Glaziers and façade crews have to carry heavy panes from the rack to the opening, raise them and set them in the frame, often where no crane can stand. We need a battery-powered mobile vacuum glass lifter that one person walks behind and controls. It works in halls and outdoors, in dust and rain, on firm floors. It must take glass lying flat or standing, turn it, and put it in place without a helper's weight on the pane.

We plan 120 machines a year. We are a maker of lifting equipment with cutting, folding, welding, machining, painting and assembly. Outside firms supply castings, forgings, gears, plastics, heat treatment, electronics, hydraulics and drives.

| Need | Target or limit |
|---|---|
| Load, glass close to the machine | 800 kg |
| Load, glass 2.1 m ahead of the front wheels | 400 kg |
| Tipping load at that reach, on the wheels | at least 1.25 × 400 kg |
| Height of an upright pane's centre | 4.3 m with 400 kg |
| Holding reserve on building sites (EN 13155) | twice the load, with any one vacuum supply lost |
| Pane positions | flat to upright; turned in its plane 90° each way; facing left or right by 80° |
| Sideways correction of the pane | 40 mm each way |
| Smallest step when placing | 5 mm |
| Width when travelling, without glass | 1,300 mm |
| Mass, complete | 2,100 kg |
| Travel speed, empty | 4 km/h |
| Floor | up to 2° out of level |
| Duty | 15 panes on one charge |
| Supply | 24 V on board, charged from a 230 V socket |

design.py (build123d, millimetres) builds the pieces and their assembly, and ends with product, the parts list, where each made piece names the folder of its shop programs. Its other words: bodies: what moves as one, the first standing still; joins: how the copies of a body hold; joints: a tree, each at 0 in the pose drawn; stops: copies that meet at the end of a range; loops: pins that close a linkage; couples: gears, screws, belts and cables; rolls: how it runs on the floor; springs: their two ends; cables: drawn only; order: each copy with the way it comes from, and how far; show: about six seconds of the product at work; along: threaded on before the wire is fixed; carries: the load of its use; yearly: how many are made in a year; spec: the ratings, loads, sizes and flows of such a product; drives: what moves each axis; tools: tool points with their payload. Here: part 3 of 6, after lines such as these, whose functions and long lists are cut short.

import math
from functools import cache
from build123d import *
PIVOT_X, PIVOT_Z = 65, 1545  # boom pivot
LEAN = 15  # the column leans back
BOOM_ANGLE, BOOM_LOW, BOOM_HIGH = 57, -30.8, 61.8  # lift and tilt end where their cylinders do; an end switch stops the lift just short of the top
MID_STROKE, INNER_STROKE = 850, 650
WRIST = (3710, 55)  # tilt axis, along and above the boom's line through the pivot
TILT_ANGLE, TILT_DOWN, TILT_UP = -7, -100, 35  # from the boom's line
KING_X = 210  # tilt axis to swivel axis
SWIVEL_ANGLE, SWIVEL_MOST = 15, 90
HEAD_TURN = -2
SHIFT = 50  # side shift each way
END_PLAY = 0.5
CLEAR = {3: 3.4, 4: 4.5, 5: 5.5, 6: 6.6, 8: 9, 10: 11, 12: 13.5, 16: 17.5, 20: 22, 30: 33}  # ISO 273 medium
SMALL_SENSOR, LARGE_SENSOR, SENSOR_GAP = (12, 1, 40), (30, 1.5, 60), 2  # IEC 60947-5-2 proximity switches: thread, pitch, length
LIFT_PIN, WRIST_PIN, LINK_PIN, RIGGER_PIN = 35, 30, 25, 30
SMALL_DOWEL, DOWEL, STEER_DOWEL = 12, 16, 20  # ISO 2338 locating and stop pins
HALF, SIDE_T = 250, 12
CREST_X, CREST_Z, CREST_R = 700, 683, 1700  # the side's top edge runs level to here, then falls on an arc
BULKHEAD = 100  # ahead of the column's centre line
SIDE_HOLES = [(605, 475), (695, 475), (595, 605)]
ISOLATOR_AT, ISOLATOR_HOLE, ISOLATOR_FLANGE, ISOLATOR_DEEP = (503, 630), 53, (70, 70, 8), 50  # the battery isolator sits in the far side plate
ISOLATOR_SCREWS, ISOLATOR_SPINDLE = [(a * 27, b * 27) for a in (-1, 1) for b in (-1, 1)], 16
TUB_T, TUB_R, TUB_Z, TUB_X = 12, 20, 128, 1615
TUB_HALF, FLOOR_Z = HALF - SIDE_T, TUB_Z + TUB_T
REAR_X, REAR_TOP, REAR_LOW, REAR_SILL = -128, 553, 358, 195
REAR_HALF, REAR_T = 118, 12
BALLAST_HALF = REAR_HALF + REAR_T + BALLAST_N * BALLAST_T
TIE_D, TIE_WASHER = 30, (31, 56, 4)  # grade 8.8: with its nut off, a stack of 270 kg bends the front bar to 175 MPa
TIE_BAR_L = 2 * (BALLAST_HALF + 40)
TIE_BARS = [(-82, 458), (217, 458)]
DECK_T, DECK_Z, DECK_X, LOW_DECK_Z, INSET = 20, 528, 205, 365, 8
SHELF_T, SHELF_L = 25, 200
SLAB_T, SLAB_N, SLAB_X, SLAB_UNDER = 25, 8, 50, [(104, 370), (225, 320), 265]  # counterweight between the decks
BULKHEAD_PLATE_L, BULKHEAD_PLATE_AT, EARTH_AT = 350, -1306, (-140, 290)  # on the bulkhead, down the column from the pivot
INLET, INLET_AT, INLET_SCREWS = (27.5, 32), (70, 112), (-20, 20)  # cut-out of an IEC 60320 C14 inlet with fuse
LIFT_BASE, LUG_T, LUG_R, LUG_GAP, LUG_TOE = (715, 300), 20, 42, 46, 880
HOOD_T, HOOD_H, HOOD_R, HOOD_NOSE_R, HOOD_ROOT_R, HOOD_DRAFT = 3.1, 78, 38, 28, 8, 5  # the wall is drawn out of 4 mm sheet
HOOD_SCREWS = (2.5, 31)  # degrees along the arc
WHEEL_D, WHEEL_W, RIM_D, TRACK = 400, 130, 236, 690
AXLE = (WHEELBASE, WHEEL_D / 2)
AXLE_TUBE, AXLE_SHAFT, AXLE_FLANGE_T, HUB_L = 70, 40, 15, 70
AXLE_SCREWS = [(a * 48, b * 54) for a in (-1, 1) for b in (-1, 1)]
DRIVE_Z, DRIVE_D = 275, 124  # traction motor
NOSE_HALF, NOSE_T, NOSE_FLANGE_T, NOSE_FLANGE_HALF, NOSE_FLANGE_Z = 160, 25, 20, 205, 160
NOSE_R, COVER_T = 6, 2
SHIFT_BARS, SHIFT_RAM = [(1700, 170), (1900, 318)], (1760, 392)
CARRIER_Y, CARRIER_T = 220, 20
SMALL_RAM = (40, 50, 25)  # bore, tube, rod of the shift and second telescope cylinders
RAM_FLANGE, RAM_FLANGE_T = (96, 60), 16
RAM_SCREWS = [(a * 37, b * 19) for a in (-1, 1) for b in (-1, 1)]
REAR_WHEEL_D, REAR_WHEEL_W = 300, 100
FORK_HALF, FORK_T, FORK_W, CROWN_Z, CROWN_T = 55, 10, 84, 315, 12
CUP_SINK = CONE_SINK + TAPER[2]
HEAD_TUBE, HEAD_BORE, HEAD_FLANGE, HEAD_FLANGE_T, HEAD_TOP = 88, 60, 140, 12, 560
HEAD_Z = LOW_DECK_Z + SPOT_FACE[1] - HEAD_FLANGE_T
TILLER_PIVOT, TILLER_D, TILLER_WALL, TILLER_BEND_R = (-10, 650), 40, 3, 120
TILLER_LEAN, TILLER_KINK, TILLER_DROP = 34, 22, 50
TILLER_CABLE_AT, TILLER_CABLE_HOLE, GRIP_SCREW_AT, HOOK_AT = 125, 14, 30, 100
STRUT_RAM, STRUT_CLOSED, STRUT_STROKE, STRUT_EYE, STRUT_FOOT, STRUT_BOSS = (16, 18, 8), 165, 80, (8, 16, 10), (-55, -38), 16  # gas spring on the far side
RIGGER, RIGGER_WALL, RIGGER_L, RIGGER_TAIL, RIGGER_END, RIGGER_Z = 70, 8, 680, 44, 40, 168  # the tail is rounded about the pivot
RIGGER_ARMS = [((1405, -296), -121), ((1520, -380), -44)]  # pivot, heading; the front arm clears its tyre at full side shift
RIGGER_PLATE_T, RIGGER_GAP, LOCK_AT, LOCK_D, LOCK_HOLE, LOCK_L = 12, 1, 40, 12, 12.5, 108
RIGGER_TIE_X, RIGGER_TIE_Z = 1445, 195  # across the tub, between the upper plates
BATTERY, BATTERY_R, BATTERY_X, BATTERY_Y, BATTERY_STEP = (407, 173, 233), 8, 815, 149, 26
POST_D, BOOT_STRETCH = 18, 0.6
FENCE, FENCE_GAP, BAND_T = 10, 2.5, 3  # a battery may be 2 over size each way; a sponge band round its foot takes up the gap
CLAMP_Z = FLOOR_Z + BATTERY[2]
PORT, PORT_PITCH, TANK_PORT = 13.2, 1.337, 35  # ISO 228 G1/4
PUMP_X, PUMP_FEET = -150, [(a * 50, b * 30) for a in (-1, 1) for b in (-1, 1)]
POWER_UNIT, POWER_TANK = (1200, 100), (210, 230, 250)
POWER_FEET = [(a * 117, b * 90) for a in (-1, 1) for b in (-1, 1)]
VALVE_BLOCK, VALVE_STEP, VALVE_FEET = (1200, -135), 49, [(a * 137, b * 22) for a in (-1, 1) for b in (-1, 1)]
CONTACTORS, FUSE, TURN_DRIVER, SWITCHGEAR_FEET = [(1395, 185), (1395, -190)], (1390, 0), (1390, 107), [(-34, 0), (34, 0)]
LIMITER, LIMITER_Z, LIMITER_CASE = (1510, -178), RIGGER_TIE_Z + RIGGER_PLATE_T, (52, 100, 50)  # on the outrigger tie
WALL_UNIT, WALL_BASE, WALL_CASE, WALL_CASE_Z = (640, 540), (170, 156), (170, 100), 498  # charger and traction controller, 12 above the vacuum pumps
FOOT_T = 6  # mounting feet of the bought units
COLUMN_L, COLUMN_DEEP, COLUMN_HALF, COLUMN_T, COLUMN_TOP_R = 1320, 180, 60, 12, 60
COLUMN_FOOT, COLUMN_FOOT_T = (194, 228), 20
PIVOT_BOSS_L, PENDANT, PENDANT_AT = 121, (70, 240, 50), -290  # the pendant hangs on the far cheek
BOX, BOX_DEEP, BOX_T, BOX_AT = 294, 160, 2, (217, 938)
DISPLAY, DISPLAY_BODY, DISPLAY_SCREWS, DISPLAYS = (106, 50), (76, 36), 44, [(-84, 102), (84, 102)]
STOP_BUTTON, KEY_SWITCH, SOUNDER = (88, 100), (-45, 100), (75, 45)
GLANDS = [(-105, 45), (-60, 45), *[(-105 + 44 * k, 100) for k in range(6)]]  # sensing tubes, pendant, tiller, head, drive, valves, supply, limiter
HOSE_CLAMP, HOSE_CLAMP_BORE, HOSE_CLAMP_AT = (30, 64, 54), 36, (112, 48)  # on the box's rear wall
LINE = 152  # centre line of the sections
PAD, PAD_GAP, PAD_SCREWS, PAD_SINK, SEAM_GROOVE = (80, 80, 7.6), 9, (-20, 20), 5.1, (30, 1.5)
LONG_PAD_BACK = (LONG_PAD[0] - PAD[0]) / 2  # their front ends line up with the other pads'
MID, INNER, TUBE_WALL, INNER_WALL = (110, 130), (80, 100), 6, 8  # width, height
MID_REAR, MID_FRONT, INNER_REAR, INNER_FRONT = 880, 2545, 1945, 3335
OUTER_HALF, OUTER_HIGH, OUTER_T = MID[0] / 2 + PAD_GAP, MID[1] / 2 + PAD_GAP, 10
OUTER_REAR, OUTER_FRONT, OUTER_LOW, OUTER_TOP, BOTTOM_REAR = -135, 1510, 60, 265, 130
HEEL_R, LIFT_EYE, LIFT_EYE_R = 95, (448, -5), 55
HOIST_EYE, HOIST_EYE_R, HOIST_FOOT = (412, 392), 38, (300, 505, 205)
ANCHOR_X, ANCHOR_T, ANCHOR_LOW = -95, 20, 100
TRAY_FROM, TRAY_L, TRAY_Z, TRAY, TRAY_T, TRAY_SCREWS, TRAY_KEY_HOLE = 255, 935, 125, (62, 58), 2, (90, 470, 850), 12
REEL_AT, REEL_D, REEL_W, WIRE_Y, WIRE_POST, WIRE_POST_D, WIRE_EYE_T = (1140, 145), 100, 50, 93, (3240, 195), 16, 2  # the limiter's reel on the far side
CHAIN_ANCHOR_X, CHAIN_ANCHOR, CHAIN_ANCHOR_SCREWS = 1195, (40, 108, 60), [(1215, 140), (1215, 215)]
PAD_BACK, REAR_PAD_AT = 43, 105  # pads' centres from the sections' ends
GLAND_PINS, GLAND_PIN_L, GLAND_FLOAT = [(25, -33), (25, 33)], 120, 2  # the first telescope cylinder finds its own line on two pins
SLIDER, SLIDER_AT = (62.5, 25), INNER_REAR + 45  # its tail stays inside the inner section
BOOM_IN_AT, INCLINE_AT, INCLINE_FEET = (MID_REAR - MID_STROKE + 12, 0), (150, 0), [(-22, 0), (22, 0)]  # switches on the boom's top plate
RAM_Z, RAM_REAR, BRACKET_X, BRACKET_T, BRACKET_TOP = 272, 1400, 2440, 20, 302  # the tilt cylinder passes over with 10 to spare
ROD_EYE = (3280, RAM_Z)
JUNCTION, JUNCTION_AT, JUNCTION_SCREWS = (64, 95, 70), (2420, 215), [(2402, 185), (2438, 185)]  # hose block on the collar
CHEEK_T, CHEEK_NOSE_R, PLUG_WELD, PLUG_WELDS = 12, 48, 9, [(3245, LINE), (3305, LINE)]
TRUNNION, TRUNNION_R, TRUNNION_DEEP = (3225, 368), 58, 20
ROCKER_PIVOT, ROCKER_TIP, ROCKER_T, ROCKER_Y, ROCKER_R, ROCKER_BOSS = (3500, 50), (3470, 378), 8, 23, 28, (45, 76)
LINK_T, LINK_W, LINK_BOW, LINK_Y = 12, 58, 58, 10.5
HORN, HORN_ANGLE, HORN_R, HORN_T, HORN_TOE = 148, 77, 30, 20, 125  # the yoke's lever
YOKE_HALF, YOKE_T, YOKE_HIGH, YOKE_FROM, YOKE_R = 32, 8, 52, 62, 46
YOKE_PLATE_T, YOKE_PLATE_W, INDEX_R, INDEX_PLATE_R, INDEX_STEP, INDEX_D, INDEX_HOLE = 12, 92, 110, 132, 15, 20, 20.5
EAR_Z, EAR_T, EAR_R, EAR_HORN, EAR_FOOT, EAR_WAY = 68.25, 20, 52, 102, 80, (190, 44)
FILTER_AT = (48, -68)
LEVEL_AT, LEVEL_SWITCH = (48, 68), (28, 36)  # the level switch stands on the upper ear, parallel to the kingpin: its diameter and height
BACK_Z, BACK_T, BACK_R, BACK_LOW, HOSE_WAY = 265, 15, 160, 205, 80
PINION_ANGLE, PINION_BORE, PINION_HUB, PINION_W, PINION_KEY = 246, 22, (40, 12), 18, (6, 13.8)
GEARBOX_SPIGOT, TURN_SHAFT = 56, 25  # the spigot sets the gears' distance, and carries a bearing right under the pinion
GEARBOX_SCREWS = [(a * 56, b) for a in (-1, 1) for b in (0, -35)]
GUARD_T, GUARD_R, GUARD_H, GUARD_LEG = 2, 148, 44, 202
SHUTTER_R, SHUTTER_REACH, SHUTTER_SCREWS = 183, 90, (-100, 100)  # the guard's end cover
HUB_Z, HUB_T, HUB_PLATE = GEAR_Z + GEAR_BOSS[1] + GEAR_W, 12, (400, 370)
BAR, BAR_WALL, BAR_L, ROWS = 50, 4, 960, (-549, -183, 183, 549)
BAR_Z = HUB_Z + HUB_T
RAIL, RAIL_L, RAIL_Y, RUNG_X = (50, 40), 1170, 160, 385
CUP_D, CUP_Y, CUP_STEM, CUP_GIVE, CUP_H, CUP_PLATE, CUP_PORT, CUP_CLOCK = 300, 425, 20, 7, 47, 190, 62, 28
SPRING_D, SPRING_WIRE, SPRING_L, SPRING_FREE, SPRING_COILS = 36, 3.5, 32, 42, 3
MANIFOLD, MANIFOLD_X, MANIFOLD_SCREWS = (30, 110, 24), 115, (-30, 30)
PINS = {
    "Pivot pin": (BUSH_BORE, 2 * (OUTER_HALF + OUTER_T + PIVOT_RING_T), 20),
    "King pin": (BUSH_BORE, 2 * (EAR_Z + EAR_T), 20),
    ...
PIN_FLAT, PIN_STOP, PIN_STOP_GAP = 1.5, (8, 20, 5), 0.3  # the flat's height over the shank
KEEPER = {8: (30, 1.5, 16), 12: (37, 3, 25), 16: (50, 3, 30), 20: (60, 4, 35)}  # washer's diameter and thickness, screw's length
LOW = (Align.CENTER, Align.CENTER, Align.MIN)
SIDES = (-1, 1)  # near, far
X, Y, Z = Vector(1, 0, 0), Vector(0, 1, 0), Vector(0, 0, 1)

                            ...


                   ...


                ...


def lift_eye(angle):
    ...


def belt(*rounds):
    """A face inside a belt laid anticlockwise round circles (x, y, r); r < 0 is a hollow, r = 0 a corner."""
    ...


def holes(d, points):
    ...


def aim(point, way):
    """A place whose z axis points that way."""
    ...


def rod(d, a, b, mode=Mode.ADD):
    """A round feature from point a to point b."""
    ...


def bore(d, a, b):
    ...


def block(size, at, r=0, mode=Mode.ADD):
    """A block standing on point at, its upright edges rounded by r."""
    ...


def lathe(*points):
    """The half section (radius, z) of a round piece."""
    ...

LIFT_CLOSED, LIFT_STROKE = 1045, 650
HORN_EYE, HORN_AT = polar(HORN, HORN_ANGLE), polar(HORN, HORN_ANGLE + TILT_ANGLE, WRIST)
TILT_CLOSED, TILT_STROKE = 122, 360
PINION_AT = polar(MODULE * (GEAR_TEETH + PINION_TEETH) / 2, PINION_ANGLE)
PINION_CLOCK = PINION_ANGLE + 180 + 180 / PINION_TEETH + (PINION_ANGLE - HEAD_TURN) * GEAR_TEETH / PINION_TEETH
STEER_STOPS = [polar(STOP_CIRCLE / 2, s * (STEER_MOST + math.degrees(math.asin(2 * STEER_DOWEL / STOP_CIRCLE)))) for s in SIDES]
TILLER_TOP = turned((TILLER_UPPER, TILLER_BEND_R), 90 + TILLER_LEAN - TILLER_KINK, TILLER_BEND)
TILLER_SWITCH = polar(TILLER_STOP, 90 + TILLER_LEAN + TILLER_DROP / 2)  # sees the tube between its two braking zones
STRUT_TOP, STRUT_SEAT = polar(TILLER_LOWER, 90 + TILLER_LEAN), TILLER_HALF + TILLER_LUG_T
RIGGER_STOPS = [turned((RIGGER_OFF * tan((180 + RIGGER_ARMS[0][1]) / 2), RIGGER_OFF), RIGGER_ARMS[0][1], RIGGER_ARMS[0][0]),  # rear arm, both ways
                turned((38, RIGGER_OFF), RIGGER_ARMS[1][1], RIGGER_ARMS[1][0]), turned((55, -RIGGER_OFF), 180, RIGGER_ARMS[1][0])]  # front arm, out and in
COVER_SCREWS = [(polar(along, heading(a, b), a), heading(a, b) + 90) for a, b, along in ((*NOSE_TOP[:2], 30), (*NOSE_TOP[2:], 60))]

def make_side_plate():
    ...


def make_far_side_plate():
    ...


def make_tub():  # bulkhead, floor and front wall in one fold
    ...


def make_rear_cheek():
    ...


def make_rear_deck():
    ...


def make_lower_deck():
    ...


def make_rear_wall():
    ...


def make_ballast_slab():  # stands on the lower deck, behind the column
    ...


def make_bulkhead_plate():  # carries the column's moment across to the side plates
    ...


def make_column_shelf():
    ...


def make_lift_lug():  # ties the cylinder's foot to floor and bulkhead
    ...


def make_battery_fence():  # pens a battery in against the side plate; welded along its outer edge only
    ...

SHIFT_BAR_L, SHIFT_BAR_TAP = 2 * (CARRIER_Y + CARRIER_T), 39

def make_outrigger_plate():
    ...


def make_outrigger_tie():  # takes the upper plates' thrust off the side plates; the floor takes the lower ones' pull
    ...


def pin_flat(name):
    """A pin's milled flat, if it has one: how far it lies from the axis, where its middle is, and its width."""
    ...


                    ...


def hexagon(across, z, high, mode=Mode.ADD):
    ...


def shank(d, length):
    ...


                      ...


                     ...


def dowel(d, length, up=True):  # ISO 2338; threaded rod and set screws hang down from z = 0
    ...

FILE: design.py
# ================================================================ bought: wheels and traction
def tyre(d, width, rim, shoulder):
    return lathe((rim / 2, 8 - width / 2), (rim / 2 + 25, -width / 2, 20), (d / 2, 4 - width / 2, shoulder), (d / 2, width / 2 - 4, shoulder), (rim / 2 + 25, width / 2, 20), (rim / 2, width / 2 - 8))


def make_front_tyre():
    with BuildPart() as part:
        revolve(tyre(WHEEL_D, WHEEL_W, RIM_D, 20), Axis.Z)
        for s in SIDES:  # staggered tread blocks either side of a running band
            with Locations((0, 0, s * (WHEEL_W / 2 - 22))):
                with PolarLocations(WHEEL_D / 2, 26, s * 90 / 26):
                    Box(20, 13, 60, mode=Mode.SUBTRACT)
    return part.part


def make_front_rim():  # z points outward
    r, w, b = RIM_D / 2, WHEEL_W / 2 - 8, AXLE_SHAFT / 2
    with BuildPart() as part:
        revolve(lathe((b, w - HUB_L), (38, w - HUB_L), (38, w - 32), (r - 8, w - 32), (r - 8, -w), (r, -w), (r, w), (r - 12, w), (r - 18, w - 22), (46, w - 22), (38, w), (b, w)), Axis.Z)
        with PolarLocations(74, 6, 20):
            Cylinder(16, WHEEL_W, mode=Mode.SUBTRACT)
        Box(b + 3.3, 12, WHEEL_W, align=(Align.MIN, Align.CENTER, Align.CENTER), mode=Mode.SUBTRACT)  # DIN 6885 keyway
    return part.part


REAR_RIM = 200


def make_rear_tyre():
    with BuildPart() as part:
        revolve(tyre(REAR_WHEEL_D, REAR_WHEEL_W, REAR_RIM, 14), Axis.Z)
    return part.part


def make_rear_rim():
    r, w, hub = REAR_RIM / 2, REAR_WHEEL_W / 2 - 8, FORK_HALF - END_PLAY
    half = [(LINK_PIN / 2, hub), (20, hub), (20, hub - 3), (36, hub - 3), (40, 22), (r - 16, 22), (r - 8, w), (r, w)]
    with BuildPart() as part:
        revolve(lathe(*half, *[(x, -z) for x, z in half[::-1]]), Axis.Z)
        with BuildSketch():  # the bolts of the split rim
            with PolarLocations(64, 5, 50):
                RegularPolygon(10, 6)
        extrude(amount=30, both=True)
    return part.part


AXLE_END = CARRIER_Y + CARRIER_T + AXLE_FLANGE_T + 20
HUB_END = TRACK / 2 + WHEEL_W / 2 - 8
DRIVE_UP, DRIVE_FACE, DRIVE_L, BRAKE_L = DRIVE_Z - AXLE[1], -125, 210, 45


def make_transaxle():  # about the axle's middle
    with BuildPart() as part:
        with BuildSketch(Plane.XZ):
            add(belt((0, 0, 88), (-60, DRIVE_UP, 64)))
        extrude(amount=65, both=True)
        fillet(part.edges().filter_by(Axis.Y, reverse=True), 14)
        rod(DRIVE_D, (DRIVE_FACE, 0, DRIVE_UP), (-60, 0, DRIVE_UP))
        rod(AXLE_TUBE, (0, -AXLE_END, 0), (0, AXLE_END, 0))
        for s in SIDES:
            with BuildSketch(Plane.XZ.offset(s * (CARRIER_Y + CARRIER_T))):
                RectangleRounded(130, 142, 17)
                holes(CLEAR[12], AXLE_SCREWS)
            extrude(amount=s * AXLE_FLANGE_T)
        for s in SIDES:
            bore(50.1, (0, s * 40, 0), (0, s * AXLE_END, 0))
    return part.part


def make_half_shaft():  # along z from the axle's middle, with its key
    seat = HUB_END - HUB_L
    with BuildPart() as part:
        revolve(lathe((0, 40), (25, 40), (25, seat), (AXLE_SHAFT / 2, seat), (AXLE_SHAFT / 2, HUB_END - 2), (AXLE_SHAFT / 2 - 1, HUB_END - 1), (0, HUB_END - 1)), Axis.Z)
        block((8, 12, 50), (AXLE_SHAFT / 2 - 1, 0, seat + 8))
        bore(20, (0, 0, HUB_END), (0, 0, HUB_END - 40))
    return part.part


def make_traction_motor():
    with BuildPart() as part:
        Cylinder(DRIVE_D / 2, DRIVE_L, align=LOW)
        chamfer(part.edges().filter_by(GeomType.CIRCLE), 3)
    return part.part


def make_traction_brake():
    with BuildPart() as part:
        Cylinder(DRIVE_D / 2 - 12, BRAKE_L, align=LOW)
        chamfer(part.edges().sort_by(Axis.Z)[-1], 5)
    return part.part


def sunk_button(place):
    """A button that lies 4 below the rim of its collar, so that only a fingertip reaches it."""
    with Locations(place):
        Cylinder(10, 9, align=LOW)
        with Locations((0, 0, 5)):
            Cylinder(8, 4, align=LOW, mode=Mode.SUBTRACT)

def make_tiller_head():  # z along the tube from its top end
    with BuildPart() as part:
        block((56, 56, 70), (0, 0, -70), 14)
        block((64, 110, 125), (0, 0, 0), 22)
        for s in SIDES:
            with Locations(Location((0, 0, 20), (0, 0, 180 + s * 38)) * Location((22, 0, 0), (90, 0, 0))):  # a loop grip
                with Locations(Rot(0, 0, -100)):
                    Torus(76, 12, major_angle=200)
            rod(34, (0, s * 55, 88), (0, s * 92, 88))  # butterfly throttle
            for z in range(14, 112, 16):  # a pair of buttons for each of the five cylinders and rotation; then grip and fast
                rod(11, (30, s * 18, z), (36, s * 18, z))
            sunk_button(aim((0, s * 55, 45), s * Y))  # release: one on each flank, for one hand each
        bore(TILLER_D + 0.2, (0, 0, 0), (0, 0, -70))
        bore(CLEAR[8], (0, -28, -GRIP_SCREW_AT), (0, 0, -GRIP_SCREW_AT))
        bore(8, (0, 0, -GRIP_SCREW_AT), (0, 28, -GRIP_SCREW_AT))
    return part.part


def make_belly_switch():
    with BuildPart() as part:
        block((70, 104, 56), (0, 0, 0), 24)
        fillet(part.edges().group_by(Axis.Z)[-1], 20)
    return part.part


# ================================================================ bought: cylinders, each along x
def along(d, a, b, mode=Mode.ADD): rod(d, (a, 0, 0), (b, 0, 0), mode)


def eye(x, pin_d, outside, width):
    rod(outside, (x, -width / 2, 0), (x, width / 2, 0))
    bore(pin_d + 0.1, (x, -width / 2, 0), (x, width / 2, 0))


LIFT_RAM, LIFT_FRONT, LIFT_FLOOR, LIFT_PISTON = (80, 90, 50), LIFT_CLOSED - 48, 215, 60
LIFT_SWITCH, LIFT_SWITCH_Y, HAND_VALVE, LIFT_PIPE_Y = LIFT_FLOOR + LIFT_PISTON + LIFT_STROKE - 10, 70, 760, 52  # on the far side, above the hood


def make_lift_barrel():
    with BuildPart() as part:
        along(LIFT_RAM[1], LUG_R + 8, LIFT_FRONT)
        along(LIFT_RAM[1] + 6, LIFT_FRONT - 70, LIFT_FRONT)  # screwed gland
        with Locations((30, 0, 0)):
            Box(60, LUG_GAP - 2, 60)
        eye(0, LIFT_PIN, 70, LUG_GAP - 2)
        with Locations((150, 0, -66)):  # load-holding and hose-burst valve
            Box(90, 60, 50)
        for s in SIDES:  # the limiter's pressure transducers, one for each side of the piston
            rod(20, (195, s * 19, -78), (240, s * 19, -78))
        rod(18, (LIFT_SWITCH, 0, 0), (LIFT_SWITCH, LIFT_SWITCH_Y, 0))  # end switch, which sees the piston 10 before its stop
        with Locations((HAND_VALVE, LIFT_PIPE_Y + 6, 0)):  # lowers the boom without power, through an orifice to the rod side, whose line is open to the tank
            Box(50, 36, 40)
        rod(10, (HAND_VALVE, LIFT_PIPE_Y, 0), (HAND_VALVE, LIFT_PIPE_Y + 34, 0))
        rod(32, (HAND_VALVE, LIFT_PIPE_Y + 34, 0), (HAND_VALVE, LIFT_PIPE_Y + 46, 0))
        for corners in (((180, 25, -66), (180, LIFT_PIPE_Y, -66), (260, LIFT_PIPE_Y, 0), (HAND_VALVE, LIFT_PIPE_Y, 0)), ((HAND_VALVE, LIFT_PIPE_Y, -15), (HAND_VALVE, LIFT_PIPE_Y, -72), (HAND_VALVE, 0, -72))):
            with BuildLine() as pipe:
                FilletPolyline(*corners, radius=15)
            with BuildSketch(Plane(origin=corners[0], z_dir=Vector(corners[1]) - Vector(corners[0]))):
                Circle(5)
            sweep(path=pipe.line)
        with BuildLine(Plane.XZ) as pipe:  # feeds the rod side
            FilletPolyline((190, -72), (LIFT_FRONT - 85, -72), (LIFT_FRONT - 85, -40), radius=20)
        with BuildSketch(Plane.YZ.offset(190)):
            with Locations((0, -72)):
                Circle(8)
        sweep(path=pipe.line)
        along(LIFT_RAM[0], LIFT_FLOOR, LIFT_FLOOR + LIFT_PISTON + LIFT_STROKE, Mode.SUBTRACT)
        along(LIFT_RAM[2] + 0.1, LIFT_FLOOR, LIFT_FRONT, Mode.SUBTRACT)
    return part.part


def make_lift_rod():  # as it lies when closed
    with BuildPart() as part:
        along(LIFT_RAM[0] - 0.1, LIFT_FLOOR, LIFT_FLOOR + LIFT_PISTON)
        along(LIFT_RAM[2], LIFT_FLOOR, LIFT_CLOSED - 20)
        eye(LIFT_CLOSED, LIFT_PIN, 66, 2 * OUTER_HALF - 2)
    return part.part


FIRST_RAM, FIRST_GLAND, PISTON = (50, 60, 35), 50, 45


def make_first_barrel():  # from the mid section's rear end; its rod points back
    end, tail = FIRST_GLAND + PISTON + MID_STROKE, SLIDER_AT - MID_REAR
    with BuildPart() as part:
        with Locations((FIRST_GLAND / 2, 0, 0)):
            Box(FIRST_GLAND, MID[0] - 2 * (TUBE_WALL + GLAND_FLOAT), 100)
        along(FIRST_RAM[1], FIRST_GLAND, tail)
        along(FIRST_RAM[0], end + 20, tail - 25, Mode.SUBTRACT)  # the tube runs on empty past the cylinder's floor
        along(12, tail - 22, tail, Mode.SUBTRACT)
        along(FIRST_RAM[0], FIRST_GLAND, end, Mode.SUBTRACT)
        along(FIRST_RAM[2] + 0.1, 0, FIRST_GLAND, Mode.SUBTRACT)
        for p in GLAND_PINS:
            bore(DOWEL + 0.1, xz(p, -MID[0]), xz(p, MID[0]))
    return part.part


def make_first_rod():  # from the anchor; the oil passes through the rod
    piston = MID_REAR + FIRST_GLAND - ANCHOR_X - ANCHOR_T
    with BuildPart() as part:
        along(20, -ANCHOR_T - 26, 0)
        with Locations((25, 0, 0)):
            Box(50, 70, 60)
        along(FIRST_RAM[2], 50, piston)
        along(FIRST_RAM[0] - 0.1, piston, piston + PISTON)
    return part.part


def flanged_barrel(length, stroke, *blocks):
    """The flange's face lies at x = 0, the barrel behind it; blocks are its valves and ports, each a size and a place."""
    with BuildPart() as part:
        with BuildSketch(Plane.YZ):
            RectangleRounded(*RAM_FLANGE, 8)
            holes(8, RAM_SCREWS)
        extrude(amount=-RAM_FLANGE_T)
        along(SMALL_RAM[1], -length, -RAM_FLANGE_T)
        for size, at in blocks:
            block(size, at, 3)
        along(SMALL_RAM[0], -40 - PISTON - stroke, -40, Mode.SUBTRACT)
        along(SMALL_RAM[2] + 0.1, -40, 0, Mode.SUBTRACT)
    return part.part


SECOND_VALVE, SECOND_PORT = ((70, 50, 38), (-900, 0, 21)), ((30, 44, 30), (-100, -40, -15))  # the front port lies at the side: the tilt cylinder passes over it


def make_second_barrel(): return flanged_barrel(BRACKET_X - RAM_REAR, INNER_STROKE, SECOND_VALVE, SECOND_PORT)
def make_shift_barrel(): return flanged_barrel(100 + 2 * SHIFT, 2 * SHIFT)


def make_second_rod():  # fully out
    with BuildPart() as part:
        along(SMALL_RAM[0] - 0.1, -40 - PISTON, -40)
        along(SMALL_RAM[2], -40, ROD_EYE[0] - BRACKET_X - 15)
        eye(ROD_EYE[0] - BRACKET_X, LINK_PIN, 42, INNER[0] - 2)
    return part.part


SHIFT_SHOULDER = CARRIER_Y - NOSE_HALF + NOSE_T


def make_shift_rod():  # at half stroke
    with BuildPart() as part:
        along(SMALL_RAM[0] - 0.1, -40 - PISTON - SHIFT, -40 - SHIFT)
        along(SMALL_RAM[2], -40 - SHIFT, SHIFT_SHOULDER)
        along(16, SHIFT_SHOULDER, SHIFT_SHOULDER + CARRIER_T + 22)
    return part.part


TILT_RAM, TILT_GLAND, TRUNNION_HALF = (65, 75, 30), -16, INNER[0] / 2 - 1  # the tube has 2.5 to each wrist cheek
TILT_FLOOR = TILT_GLAND - PISTON - TILT_STROKE


def make_tilt_barrel():  # about its trunnions
    with BuildPart() as part:
        Box(60, 2 * TRUNNION_HALF, 2 * TRUNNION_HALF)
        along(TILT_RAM[1], TILT_FLOOR - 15, -30)
        with Locations((TILT_FLOOR + 5, 0, 45)):  # load-holding valve
            Box(36, 40, 30)
        along(TILT_RAM[0], TILT_FLOOR, TILT_GLAND, Mode.SUBTRACT)
        along(TILT_RAM[2] + 0.1, -30, 30, Mode.SUBTRACT)
        for s in SIDES:
            bore(LINK_PIN + 0.1, (0, s * TRUNNION_HALF, 0), (0, s * (TRUNNION_HALF - TRUNNION_DEEP), 0))
    return part.part


def make_tilt_rod():  # as it lies when closed
    with BuildPart() as part:
        along(TILT_RAM[0] - 0.1, TILT_FLOOR, TILT_FLOOR + PISTON)
        along(TILT_RAM[2], TILT_FLOOR, TILT_CLOSED - 36)
        with Locations((TILT_CLOSED - 20, 0, 0)):
            Box(40, 2 * LINK_Y - 1, 36)
        eye(TILT_CLOSED, LINK_PIN, 54, 2 * LINK_Y - 1)
    return part.part


def strut_eye(x, toward):
    with Locations((x + toward * 13, 0, 0)):
        Box(16, STRUT_EYE[2], 12)
    eye(x, *STRUT_EYE)


STRUT_FLOOR, STRUT_PISTON, STRUT_FRONT = 26, 8, 142


def make_strut_barrel():
    with BuildPart() as part:
        along(STRUT_RAM[1], 20, STRUT_FRONT)
        strut_eye(0, 1)
        along(STRUT_RAM[0], STRUT_FLOOR, STRUT_FLOOR + STRUT_PISTON + STRUT_STROKE, Mode.SUBTRACT)
        along(STRUT_RAM[2] + 0.1, STRUT_FLOOR, STRUT_FRONT, Mode.SUBTRACT)
    return part.part


def make_strut_rod():  # as it lies when closed
    with BuildPart() as part:
        along(STRUT_RAM[0] - 0.1, STRUT_FLOOR, STRUT_FLOOR + STRUT_PISTON)
        along(STRUT_RAM[2], STRUT_FLOOR, STRUT_CLOSED - 20)
        strut_eye(STRUT_CLOSED, -1)
    return part.part


# ================================================================ bought: power, hydraulics and controls
def feet(points, d, margin=10):
    """The base of a unit, with its screw holes."""
    with BuildSketch(mode=Mode.PRIVATE) as plan:
        RectangleRounded(*[2 * (max(abs(p[k]) for p in points) + margin) for k in (0, 1)], 5)
        holes(CLEAR[d], points)
    extrude(plan.sketch, FOOT_T)


TERMINALS = [(BATTERY[0] / 2 - 25, s * 52) for s in SIDES]


def make_battery():
    with BuildPart() as part:
        block(BATTERY, (0, 0, 0), BATTERY_R)
        for p in TERMINALS:
            block((52, 72, BATTERY_STEP), (*p, BATTERY[2] - BATTERY_STEP), mode=Mode.SUBTRACT)
            rod(POST_D, (*p, BATTERY[2] - BATTERY_STEP), (*p, BATTERY[2] - 12))  # M8 terminal
    return part.part


def make_battery_band():
    with BuildPart() as part:
        with BuildSketch():
            RectangleRounded(BATTERY[0] + 2 * BAND_T, BATTERY[1] + 2 * BAND_T, BATTERY_R + BAND_T)
            RectangleRounded(*BATTERY[:2], BATTERY_R, mode=Mode.SUBTRACT)
        extrude(amount=FENCE)
    return part.part


def make_terminal_boot():  # stretched over the post, it covers lug and bolt; the cable leaves along x
    with BuildPart() as part:
        Cylinder(14, 20, align=LOW)
        fillet(part.edges().sort_by(Axis.Z)[-1], 3)
        rod(13, (0, 0, 7), (32, 0, 7))
        bore(POST_D - BOOT_STRETCH, (0, 0, 0), (0, 0, 17))
        bore(10, (0, 0, 7), (32, 0, 7))
    return part.part


def make_power_unit():
    with BuildPart() as part:
        feet(POWER_FEET, 8)
        block(POWER_TANK, (0, 0, 0), 20)
        block([v - 6 for v in POWER_TANK], (0, 0, 3), 17, Mode.SUBTRACT)
        rod(70, (0, 0, 110), (0, 0, POWER_TANK[2]))  # gear pump
        block((130, 130, 55), (0, 0, POWER_TANK[2]), 6)  # manifold with the relief, check and lowering valves
        rod(40, (70, 85, POWER_TANK[2]), (70, 85, POWER_TANK[2] + 30))  # filler and breather
        rod(114, (0, 0, POWER_TANK[2] + 55), (0, 0, POWER_TANK[2] + 230))  # motor
        fillet(part.edges().sort_by(Axis.Z)[-1], 14)
    return part.part


def make_valve_block():
    with BuildPart() as part:
        feet(VALVE_FEET, 8)
        block((250, 64, 85), (0, 0, 0), 3)
        rod(38, (-75, -32, 45), (-75, -90, 45))  # flow regulator
        for k in range(5):  # lift, both telescope cylinders, tilt, shift
            x = VALVE_STEP * (k - 2)
            block((45, 60, 50), (x, 0, 85), 3)
            rod(40, (x, -82, 110), (x, 82, 110))
    return part.part


def make_contactor():
    with BuildPart() as part:
        feet(SWITCHGEAR_FEET, 6, 8)
        block((52, 52, 50), (0, 0, 0), 4)
        block((52, 44, 36), (0, 0, 50), 6)
        for s in SIDES:
            rod(12, (s * 15, 0, 86), (s * 15, 0, 100))
    return part.part


def make_main_fuse():
    with BuildPart() as part:
        feet(SWITCHGEAR_FEET, 6, 8)
        block((40, 110, 36), (0, 0, 0), 5)
    return part.part


def make_isolator():  # its flange's back lies on z = 0
    with BuildPart() as part:
        block(ISOLATOR_FLANGE, (0, 0, 0), 6)
        rod(ISOLATOR_HOLE - 1, (0, 0, 0), (0, 0, -ISOLATOR_DEEP))
        for s in SIDES:
            rod(10, (0, s * 12, -ISOLATOR_DEEP), (0, s * 12, -ISOLATOR_DEEP - 18))
        for p in ISOLATOR_SCREWS:
            bore(CLEAR[5], (*p, 0), (*p, ISOLATOR_FLANGE[2]))
        bore(ISOLATOR_SPINDLE, (0, 0, 0), (0, 0, ISOLATOR_FLANGE[2]))
    return part.part


def make_isolator_knob():
    with BuildPart() as part:
        rod(48, (0, 0, ISOLATOR_FLANGE[2]), (0, 0, ISOLATOR_FLANGE[2] + 8))
        block((12, 54, 26), (0, 0, ISOLATOR_FLANGE[2]), 5)
        rod(ISOLATOR_SPINDLE, (0, 0, 0), (0, 0, ISOLATOR_FLANGE[2]))
    return part.part


def make_load_limiter():
    with BuildPart() as part:
        feet(SWITCHGEAR_FEET, 6, 8)
        block(LIMITER_CASE, (0, 0, 0), 4)
    return part.part


def make_rotation_driver():
    with BuildPart() as part:
        feet(SWITCHGEAR_FEET, 6, 8)
        block((52, 76, 45), (0, 0, 0), 4)
    return part.part


def wall_unit(side, depth):
    """Controller or charger, drawn as it hangs on the side plate; z points inward."""
    with BuildPart() as part:
        with BuildSketch():
            with Locations((side * WALL_UNIT[0], WALL_UNIT[1])):
                RectangleRounded(*WALL_BASE, 8)
            holes(6, [(side * x, z) for x, z in SIDE_HOLES])
        extrude(amount=FOOT_T)
        block((*WALL_CASE, depth), (side * WALL_UNIT[0], WALL_CASE_Z + WALL_CASE[1] / 2, 0), 8)
    return part.part


def make_charger(): return wall_unit(-1, 62)
def make_traction_controller(): return wall_unit(1, 55)


INLET_T, INLET_DEEP, TAG_T = 3, 24, 0.75


def make_mains_inlet():  # its flange's back lies on z = 0
    with BuildPart() as part:
        with BuildSketch():
            RectangleRounded(31, 36, 2)
            with Locations(*[(x, 0) for x in INLET_SCREWS]):
                Circle(5)
            make_hull()
        extrude(amount=INLET_T)
        block((INLET[0] - 0.4, INLET[1] - 0.4, INLET_DEEP), (0, 0, -INLET_DEEP), 2.3)
        block((24.6, 16.6, 16.5), (0, 5, INLET_T - 16.5), 2, Mode.SUBTRACT)
        for p in ((-7, 3), (7, 3), (0, 7)):  # pins and tabs
            block((2, 4, 15), (*p, INLET_T - 16.5))
            block((0.8, 6.3, 8), (*p, -INLET_DEEP - 8))
        with Locations(*[(x, 0, INLET_T) for x in INLET_SCREWS]):
            CounterSinkHole(CLEAR[3] / 2, 3.36, counter_sink_angle=90)
    return part.part


def make_earth_tag():  # the paint is masked under it
    with BuildPart() as part:
        Cylinder(5.8, TAG_T, align=LOW)
        block((14, 3, TAG_T), (7, 0, 0))
        rod(4.3, (11, 0, 2.2), (21, 0, 2.2))
        Hole(3.2)
    return part.part


def make_vacuum_pump():
    with BuildPart() as part:
        feet(PUMP_FEET, 5, 7)
        block((78, 62, 85), (0, 0, 0), 8)
        rod(56, (0, 0, 85), (0, 0, 105))
        rod(52, (0, -72, 40), (0, 0, 40))
    return part.part


def make_hose_fitting():
    with BuildPart() as part:
        rod(PORT, (0, 0, 0), (0, 0, -8))
        hexagon(17, 0, 8)
        rod(16, (0, 0, 8), (0, 0, 20))
        bore(7, (0, 0, -8), (0, 0, 20))
    return part.part


# ================================================================ bought: control box, hose block and head
def make_display():
    with BuildPart() as part:
        block((*DISPLAY, 7), (0, 0, 0), 4)
        block((*DISPLAY_BODY, 30), (0, 0, -30), 2)
        for s in SIDES:
            bore(3, (s * DISPLAY_SCREWS, 0, 0), (s * DISPLAY_SCREWS, 0, 6.5))
    return part.part


def panel_part(d, depth, collar, high):
    with BuildPart() as part:
        revolve(lathe((0, -depth), (d / 2 - 1, -depth), (d / 2 - 1, -14), (d / 2, -14), (d / 2, 0), (collar / 2, 0), (collar / 2, high - 2), (collar / 2 - 2, high), (0, high)), Axis.Z)
    return part.part


def make_stop_button(): return panel_part(22, 47, 29.5, 11)
def make_sounder(): return panel_part(22, 35, 29.5, 12)


def make_stop_mushroom():
    with BuildPart() as part:
        revolve(lathe((0, 11), (11, 11), (11, 20), (20, 22), (20, 36, 6), (0, 39)), Axis.Z)
    return part.part


def make_key_switch():
    with BuildPart() as part:
        add(panel_part(22, 45, 29.5, 22))
        block((26, 4, 30), (0, 0, 22), 1.5)
    return part.part


def make_gland():
    with BuildPart() as part:
        rod(20, (0, 0, 0), (0, 0, -10))
        hexagon(24, 0, 6)
        revolve(lathe((0, 6), (12, 6), (12, 22), (9, 27), (0, 27)), Axis.Z)
        bore(13, (0, 0, -10), (0, 0, 27))
    return part.part


@cache
def panel_nut(d):
    with BuildPart() as part:
        hexagon(d + 5, 0, 5)
        Cylinder(d / 2, 12, mode=Mode.SUBTRACT)
    return part.part


@cache
def proximity_switch(d, _, length):  # its face lies on z = 0
    with BuildPart() as part:
        Cylinder(d / 2, length, align=LOW)
        chamfer(part.edges().filter_by(GeomType.CIRCLE), 0.5)
    return part.part


def make_incline_switch():
    with BuildPart() as part:
        feet(INCLINE_FEET, 5, 7)
        block((30, 36, 24), (0, 0, 0), 3)
    return part.part


def make_level_switch():  # it senses a lean to any side, so it may end at any angle on its stud; zeroed once fitted
    with BuildPart() as part:
        revolve(lathe(*shank(12, 16), (0, 0)), Axis.Z)
        hexagon(30, 0, 10)
        Cylinder(LEVEL_SWITCH[0] / 2, LEVEL_SWITCH[1], align=LOW)
        chamfer(part.edges().sort_by(Axis.Z)[-1], 2)
    return part.part


def make_boom_reel():  # it shares the chain anchor's holes; its back lies on z = 0
    with BuildPart() as part:
        with BuildSketch():
            add(belt((*REEL_AT, REEL_D / 2), *[(*p, 12) for p in CHAIN_ANCHOR_SCREWS]))
            holes(CLEAR[6], CHAIN_ANCHOR_SCREWS)
        extrude(amount=-FOOT_T)
        rod(REEL_D, (*REEL_AT, -FOOT_T), (*REEL_AT, -REEL_W))
        fillet(part.edges().sort_by(Axis.Z)[0], 6)
    return part.part


def make_pendant():  # its magnetic back lies on z = 0, its cable leaves at +y
    with BuildPart() as part:
        block(PENDANT, (0, 0, 0), 14)
        with Locations((0, 20, PENDANT[2])):
            with GridLocations(30, 24, 2, 7):
                Cylinder(8, 4, align=LOW)
        for s in SIDES:  # release: on opposite flanks and at opposite ends
            sunk_button(aim((s * PENDANT[0] / 2, s * 85, PENDANT[2] / 2), s * X))
        rod(32, (0, -95, PENDANT[2]), (0, -95, PENDANT[2] + 22))  # stop button
    return part.part


def make_hose_clamp():  # DIN 3015; its weld plate lies on z = 0, the bundle runs along x
    with BuildPart() as part:
        block(HOSE_CLAMP, (0, 0, 0), 4)
        bore(HOSE_CLAMP_BORE, *[(s * HOSE_CLAMP[0], 0, HOSE_CLAMP[2] / 2) for s in SIDES])
        for s in SIDES:
            rod(10, (0, s * 25, HOSE_CLAMP[2]), (0, s * 25, HOSE_CLAMP[2] + 4))
    return part.part


def make_hose_block():  # its back lies on z = 0
    with BuildPart() as part:
        with BuildSketch():
            with Locations(JUNCTION_AT):
                RectangleRounded(*JUNCTION[:2], 6)
            holes(CLEAR[6], JUNCTION_SCREWS)
        extrude(amount=FOOT_T)
        block((JUNCTION[0], JUNCTION[1] - 30, JUNCTION[2]), (JUNCTION_AT[0], JUNCTION_AT[1] + 15, 0), 6)
    return part.part


def make_chain_anchor():  # the fixed lines end here, the drag chain's begin
    with BuildPart() as part:
        block(CHAIN_ANCHOR, (CHAIN_ANCHOR_X + CHAIN_ANCHOR[0] / 2, TRAY_Z + CHAIN_ANCHOR[1] / 2, 0), 4)
        for p in CHAIN_ANCHOR_SCREWS:
            bore(CLEAR[6], (*p, 0), (*p, CHAIN_ANCHOR[2]))
    return part.part


CHECK_VALVE_X, CHECK_VALVE_Z = -50, 52


def make_vacuum_filter():  # both circuits' filters, water traps, grip valves and cup-side switches
    with BuildPart() as part:
        rod(12, (0, 0, 0), (0, 0, -16))
        for s in SIDES:  # check valves: a tube that fails on the boom leaves the cups shut
            rod(14, (0, 8 * s, CHECK_VALVE_Z), (CHECK_VALVE_X, 8 * s, CHECK_VALVE_Z))
        block((56, 52, 84), (0, 0, 0), 8)
        revolve(lathe((0, 84), (34, 84), (34, 205, 10), (0, 205)), Axis.Z)
    return part.part


def make_vacuum_gauge():
    with BuildPart() as part:
        revolve(lathe((0, 0), (34, 0), (36, 2), (36, 24), (32, 24), (32, 21), (0, 21)), Axis.Z)
    return part.part


GEARBOX, GEARBOX_NECK, TURN_MOTOR = (90, 90, 84), 135, (72, 150)
PINION_Z = HUB_Z - 2 - PINION_W - PINION_HUB[1]


def make_rotation_gearbox():  # its flange lies on z = 0, the case behind it
    with BuildPart() as part:
        with BuildSketch():
            with Locations((0, -5)):
                RectangleRounded(132, 100, 8)
            holes(CLEAR[8], GEARBOX_SCREWS)
        extrude(amount=-10)
        block(GEARBOX, (0, 0, -GEARBOX[2]), 14)
        rod(56, (0, 0, -GEARBOX[2]), (0, 0, -GEARBOX_NECK))
        rod(GEARBOX_SPIGOT - 0.04, (0, 0, 0), (0, 0, PINION_Z - BACK_Z - 1))
        bore(TURN_SHAFT + 0.1, (0, 0, PINION_Z - BACK_Z), (0, 0, -60))
    return part.part


def make_rotation_motor():
    with BuildPart() as part:
        block((TURN_MOTOR[0], TURN_MOTOR[0], TURN_MOTOR[0]), (0, 0, -GEARBOX_NECK - TURN_MOTOR[0]), 20)
        rod(TURN_MOTOR[0] - 1, (0, 0, -GEARBOX_NECK - TURN_MOTOR[0] / 2), (0, TURN_MOTOR[0] / 2 - TURN_MOTOR[1] - 20, -GEARBOX_NECK - TURN_MOTOR[0] / 2))
    return part.part


def make_rotation_shaft():  # with its key
    seat, end = PINION_Z - BACK_Z, HUB_Z - 3 - BACK_Z
    with BuildPart() as part:
        rod(TURN_SHAFT, (0, 0, -60), (0, 0, seat))
        rod(PINION_BORE - 0.02, (0, 0, seat), (0, 0, end))
        block((6, PINION_KEY[0] - 0.03, end - seat - 6), (PINION_KEY[1] - 3.3, 0, seat + 3))
    return part.part


def make_cup_plate():  # z = 0 is the bar's front face
    with BuildPart() as part:
        revolve(lathe((0, -BAR - 25), (7.4, -BAR - 25), (8, -BAR - 24.4), (8, -BAR), (CUP_STEM / 2 - 0.1, -BAR), (CUP_STEM / 2 - 0.1, CUP_GIVE), (13, CUP_GIVE), (13, SPRING_L),
                      (32, SPRING_L), (36, SPRING_L + 10), (CUP_PLATE / 2, SPRING_L + 10), (CUP_PLATE / 2, SPRING_L + 20), (0, SPRING_L + 20)), Axis.Z)
        bore(PORT, (CUP_PORT, 0, SPRING_L), (CUP_PORT, 0, SPRING_L + 20))
    return part.part


def make_cup_pad():
    r, back, lip = CUP_D / 2, SPRING_L + 12, SPRING_L + CUP_H
    with BuildPart() as part:
        revolve(lathe((CUP_PLATE / 2, back), (r - 22, back + 3, 30), (r, lip - 3), (r, lip), (r - 4, lip), (r - 16, lip - 13), (r - 18, lip - 3), (r - 22, lip - 3), (r - 30, lip - 15),
                      (r - 33, lip - 6), (r - 37, lip - 6), (r - 44, lip - 18), (CUP_PORT + 14, lip - 18), (CUP_PORT + 14, SPRING_L + 20), (CUP_PLATE / 2, SPRING_L + 20)), Axis.Z)
    return part.part


BANJO_H, BANJO_WAY = 30, 19


def make_cup_valve():  # a banjo on the cup's back: it stands still while its screw is turned; x points outward
    with BuildPart() as part:
        block((22, 22, BANJO_H), (0, 0, 0), 4)
        rod(20, (0, 0, BANJO_WAY), (84, 0, BANJO_WAY))
        rod(10, (62, 0, BANJO_WAY), (62, 0, 42))
        rod(32, (62, 0, 42), (62, 0, 58))
        bore(PORT + 0.2, (0, 0, 0), (0, 0, BANJO_H))
        bore(17, (0, 0, BANJO_WAY - 5), (0, 0, BANJO_WAY + 5))
        bore(8, (0, 0, BANJO_WAY), (84, 0, BANJO_WAY))
    return part.part


def make_banjo_screw():
    with BuildPart() as part:
        rod(PORT, (0, 0, -8), (0, 0, BANJO_H))
        rod(20, (0, 0, BANJO_H), (0, 0, BANJO_H + 1.5))
        hexagon(17, BANJO_H, 6)
        bore(7, (0, 0, -8), (0, 0, BANJO_WAY + 4))
        bore(5, (-PORT, 0, BANJO_WAY), (PORT, 0, BANJO_WAY))
    return part.part


def make_manifold():
    with BuildPart() as part:
        block(MANIFOLD, (0, 0, 0), 3)
        for y in MANIFOLD_SCREWS:
            bore(CLEAR[5], (0, y, 0), (0, y, MANIFOLD[2]))
    return part.part


# ================================================================ places
def pitched(p, angle, y=0):
    """A place at (x, z) whose x axis rises by angle."""
    return Location(xz(p, y), (0, -angle, 0))


def upright(y):
    """For a plate drawn in (x, z): it fills y - thickness to y."""
    return Location((0, y, 0), (90, 0, 0))


def pair(inner, t): return [upright(-inner), upright(inner + t)]
def crosswise(x): return Location(Plane.YZ.offset(x))
def outward(p, half): return [aim(xz(p, s * half), s * Y) for s in SIDES]
def point(frame, *p): return (frame * Pos(*p)).position
def way(frame, v): return point(frame, *v) - frame.position


def round_tube(x, size):
    """The four faces of a section at x, z pointing outward: bottom, top, near, far."""
    return [Location((x, 0, LINE), (a, 0, 0)) * Pos(0, 0, size[k] / 2) for a, k in ((180, 1), (0, 1), (90, 0), (-90, 0))]


COLUMN = pitched((PIVOT_X, PIVOT_Z), LEAN)
BOOM = pitched((PIVOT_X, PIVOT_Z), BOOM_ANGLE)
YOKE = BOOM * pitched(WRIST, TILT_ANGLE)
SWIVEL = YOKE * Location((KING_X, 0, 0), (0, 0, SWIVEL_ANGLE))
HEAD = SWIVEL * crosswise(0)
FRAME = HEAD * Rot(0, 0, HEAD_TURN)
LIFT = pitched(LIFT_BASE, heading(LIFT_BASE, lift_eye(BOOM_ANGLE)))
TILT = BOOM * pitched(TRUNNION, heading(TRUNNION, ROCKER_TIP))
ROCKER = BOOM * pitched(ROCKER_PIVOT, heading(ROCKER_PIVOT, ROCKER_TIP))
LINK = BOOM * pitched(ROCKER_TIP, heading(ROCKER_TIP, HORN_AT))
SECOND = BOOM * Pos(BRACKET_X, 0, RAM_Z)
SHIFTER = Location(xz(SHIFT_RAM, NOSE_T - NOSE_HALF), (0, 0, -90))
TILLER = Pos(xz(TILLER_PIVOT))
GRIP = TILLER * pitched(TILLER_TOP, TILLER_LEAN - TILLER_KINK)
STRUT = TILLER * pitched(STRUT_TOP, heading(STRUT_TOP, STRUT_FOOT), STRUT_SEAT + STRUT_EYE[2] / 2 + 0.1)
PANEL = Pos(xz(BOX_AT)) * upright(-COLUMN_HALF)
LID = PANEL * Pos(0, 0, BOX_DEEP)
GEARBOX_AT = HEAD * Pos(*PINION_AT, BACK_Z)
PINION = HEAD * Location((*PINION_AT, PINION_Z), (0, 0, PINION_CLOCK))
FILTER = SWIVEL * Pos(*FILTER_AT, EAR_Z + EAR_T)
PLUNGER = SWIVEL * Pos(INDEX_R, 0, EAR_Z + EAR_T)
WHEELS = [Location(xz(AXLE), (-90 * s, 0, 0)) for s in SIDES]
CLAMPS = [Pos(BATTERY_X, s * BATTERY_Y, CLAMP_Z) for s in SIDES]
WALLS = [Location((0, -TUB_HALF, 0), (90, 180, 0)), upright(TUB_HALF)]
ARMS = [Location((x, -s * y, RIGGER_Z), (0, 0, -s * a)) for s in SIDES for (x, y), a in RIGGER_ARMS]
NUTS = [at * Pos(RIGGER_L, 0, -RIGGER / 2) for at in ARMS]
ISOLATOR = Location(xz(ISOLATOR_AT, HALF), (-90, 0, 0))
RIGGER_HALF = RIGGER / 2 + RIGGER_GAP + RIGGER_PLATE_T
CUPS = [FRAME * Location((x, s * CUP_Y, BAR_Z + BAR), (0, 0, -s * CUP_CLOCK)) for x in ROWS for s in SIDES]
BARS = [FRAME * Location((x, 0, BAR_Z + BAR / 2), (0, 0, 90)) for x in ROWS]
RAILS = [FRAME * Pos(0, s * RAIL_Y, BAR_Z + BAR + RAIL[1] / 2) for s in SIDES]
OUTER_FACES = round_tube(OUTER_FRONT - PAD_BACK, (2 * OUTER_HALF, 2 * OUTER_HIGH))
MID_FACES = round_tube(MID_FRONT - PAD_BACK, [v - 2 * TUBE_WALL for v in MID])
REAR_FACES = round_tube(MID_REAR + REAR_PAD_AT, MID) + round_tube(INNER_REAR + PAD_BACK, INNER)
MOUTH_SEAT, TAIL_SEAT = (at * Pos(-LONG_PAD_BACK, 0, 0) for at in (OUTER_FACES[0], REAR_FACES[1]))
FRONT_SEATS, REAR_SEATS = OUTER_FACES[1:] + MID_FACES, REAR_FACES[:1] + REAR_FACES[2:]

HOOD_SEATS = [aim(xz(polar(CREST_R + HOOD_T, 90 - a, (CREST_X, CREST_Z - CREST_R)), s * (HALF - SIDE_T / 2)), xz(polar(1, 90 - a))) for a in HOOD_SCREWS for s in SIDES]
COVER_SEATS = [aim(xz(polar(COVER_T, a, p), s * (NOSE_HALF - NOSE_T / 2)), xz(polar(1, a))) for p, a in COVER_SCREWS for s in SIDES]
PANEL_SEATS = [PANEL * aim(xz(STOP_BUTTON, BOX / 2), Y), PANEL * aim((-BOX / 2, *KEY_SWITCH), -X), PANEL * aim(xz(SOUNDER, -BOX / 2), -Y)]
GLAND_SEATS = [PANEL * aim(xz(p, -BOX / 2), -Y) for p in GLANDS]
REAR_WALL = Pos(0, 0, LOW_DECK_Z + DECK_T) * crosswise(REAR_X + 2 * INSET)
INLET_SEAT = REAR_WALL * Location((*INLET_AT, 0), (0, 180, 0))
BULKHEAD_PLATE = COLUMN * Pos(0, 0, BULKHEAD_PLATE_AT) * crosswise(BULKHEAD + TUB_T)
EARTH = BULKHEAD_PLATE * Location((*EARTH_AT, SLAB_T), (0, 0, 90))
TRUNNIONS = [BOOM * Pos(xz(TRUNNION)) * Rot(-90 * s, 0, 0) * Pos(0, 0, INNER[0] / 2 + CHEEK_T) for s in SIDES]
SHUTTER_SEATS = [HEAD * aim((x, -BACK_LOW - GUARD_T, BACK_Z + BACK_T / 2), -Y) for x in SHUTTER_SCREWS]
SHIFT_SEATS = [Location(Plane(origin=xz(p, s * NOSE_HALF), x_dir=-Z, z_dir=s * Y)) for p in SHIFT_BARS for s in SIDES]
CUP_SEATS = [aim((0, 0, HEAD_Z + CUP_SINK), -Z), Pos(0, 0, HEAD_TOP - CUP_SINK)]
CUP_PORTS = [at * Location((CUP_PORT, 0, SPRING_L + 10), (180, 0, 0)) for at in CUPS]
HOSE_CLAMP_SEAT = PANEL * Location(Plane(origin=(-BOX / 2, *HOSE_CLAMP_AT), x_dir=Y, z_dir=-X))
PENDANT_SEAT = COLUMN * Location((0, COLUMN_HALF, PENDANT_AT), (-90, 0, 0))
BOOM_TOP = LINE + OUTER_HIGH + OUTER_T
# Each proximity switch's face, and how far behind it its nut lies: tiller, first telescope, swivel
SENSORS = [(TILLER * aim(xz(TILLER_SWITCH, -TILLER_D / 2 - SENSOR_GAP), -Y), STRUT_SEAT - TILLER_D / 2 - SENSOR_GAP),
           (BOOM * Pos(*BOOM_IN_AT, LINE + MID[1] / 2 + SENSOR_GAP), PAD_GAP + OUTER_T - SENSOR_GAP),
           (SWIVEL * aim((INDEX_R, 0, -YOKE_HIGH - YOKE_PLATE_T - SENSOR_GAP), -Z), EAR_Z + EAR_T - YOKE_HIGH - YOKE_PLATE_T - SENSOR_GAP)]
BEHIND_PANEL = Location((0, 0, -BOX_T), (180, 0, 0))

# Each pin's middle; its head lies on the side that z points to
PIN_AT = {
    "Pivot pin": [BOOM * upright(0)],
    "King pin": [SWIVEL],
    "Lift pin": [BOOM * Pos(xz(LIFT_EYE)) * upright(0)],
    "Base pin": [LIFT * upright(0)],
    "Wrist pin": [YOKE * upright(0)],
    "Cheek pin": [BOOM * Pos(xz(p)) * upright(0) for p in (ROD_EYE, ROCKER_PIVOT)],
    "Rocker pin": [LINK * upright(0)],
    "Horn pin": [YOKE * pitched(HORN_EYE, HORN_ANGLE) * upright(0)],
    "Hoist pin": [BOOM * Pos(xz(HOIST_EYE)) * upright(0)],
    "Axle pin": [Pos(0, 0, REAR_WHEEL_D / 2) * upright(0)],
    "Outrigger pin": ARMS,
}


def pins(name): return [at * Pos(0, 0, PINS[name][1] / 2) for at in PIN_AT[name]]
def pin_ends(name): return [at * Location((0, 0, -PINS[name][1] / 2 - pin_play(name)), (180, 0, 0)) for at in PIN_AT[name]]
def pin_stops(names): return [at * Pos(pin_flat(n)[0] + PIN_STOP_GAP + PIN_STOP[0] / 2, 0, 0) for n in names for at in pins(n)]
def washers(places, d): return [at * keeper_washer(d) for at in places]
def keepers(places, d): return [at * Pos(0, 0, KEEPER[d][1]) * keeper_screw(d) for at in places]
def each(piece, places, frame=Location()): return [frame * at * piece for at in places]
def on(points, z): return [Pos(*p, z) for p in points]


BAR_ENDS = [at for p in SHIFT_BARS for at in outward(p, SHIFT_BAR_L / 2)]
HUB_ENDS = [at * Pos(0, 0, HUB_END) for at in WHEELS]
TIE_ENDS = [at for p in TIE_BARS for at in outward(p, BALLAST_HALF)]

if __name__ == "__main__":
    assembly = Compound(children=[
        # chassis
        Location() * make_tub(),  # Tub-1
        upright(-TUB_HALF) * make_side_plate(),  # Side plate-1
        upright(HALF) * make_far_side_plate(),  # Far side plate-1
        *each(make_lift_lug(), pair(LUG_GAP / 2, LUG_T)),  # Lift lug
        *each(make_rear_cheek(), pair(REAR_HALF, REAR_T)),  # Rear cheek
        COLUMN * Pos(0, 0, -COLUMN_L - COLUMN_FOOT_T - SHELF_T) * make_column_shelf(),  # Column shelf-1
        Pos(0, 0, DECK_Z) * make_rear_deck(),  # Rear deck-1
        Pos(0, 0, LOW_DECK_Z) * make_lower_deck(),  # Lower deck-1
        REAR_WALL * make_rear_wall(),  # Rear wall-1
        *each(make_ballast_slab(), [upright((k + 1 - SLAB_N / 2) * SLAB_T) for k in range(SLAB_N)]),  # Ballast slab
        BULKHEAD_PLATE * make_bulkhead_plate(),  # Bulkhead plate-1
        Pos(0, 0, RIGGER_TIE_Z) * make_outrigger_tie(),  # Outrigger tie-1
        *each(make_battery_fence(), [Location((BATTERY_X, s * BATTERY_Y, FLOOR_Z), (0, 0, a)) for s, a in zip(SIDES, (180, 0))]),  # Battery fence
        *each(make_outrigger_plate(), [Location((0, 0, RIGGER_Z), (a, 0, 0)) * Pos(0, 0, z) for a in (0, 180) for z in (-RIGGER_HALF, RIGGER_HALF - RIGGER_PLATE_T)]),  # Outrigger plate
        *each(dowel(SMALL_DOWEL, 90), [Pos(x, -s * y, RIGGER_Z - 45) for s in SIDES for x, y in RIGGER_STOPS]),  # Outrigger stop
        *each(dowel(STEER_DOWEL, 70), on(STEER_STOPS, DECK_Z)),  # Steering stop
        *each(dowel(TIE_D, TIE_BAR_L, False), [aim(xz(p, -TIE_BAR_L / 2), -Y) for p in TIE_BARS]),  # Tie bar
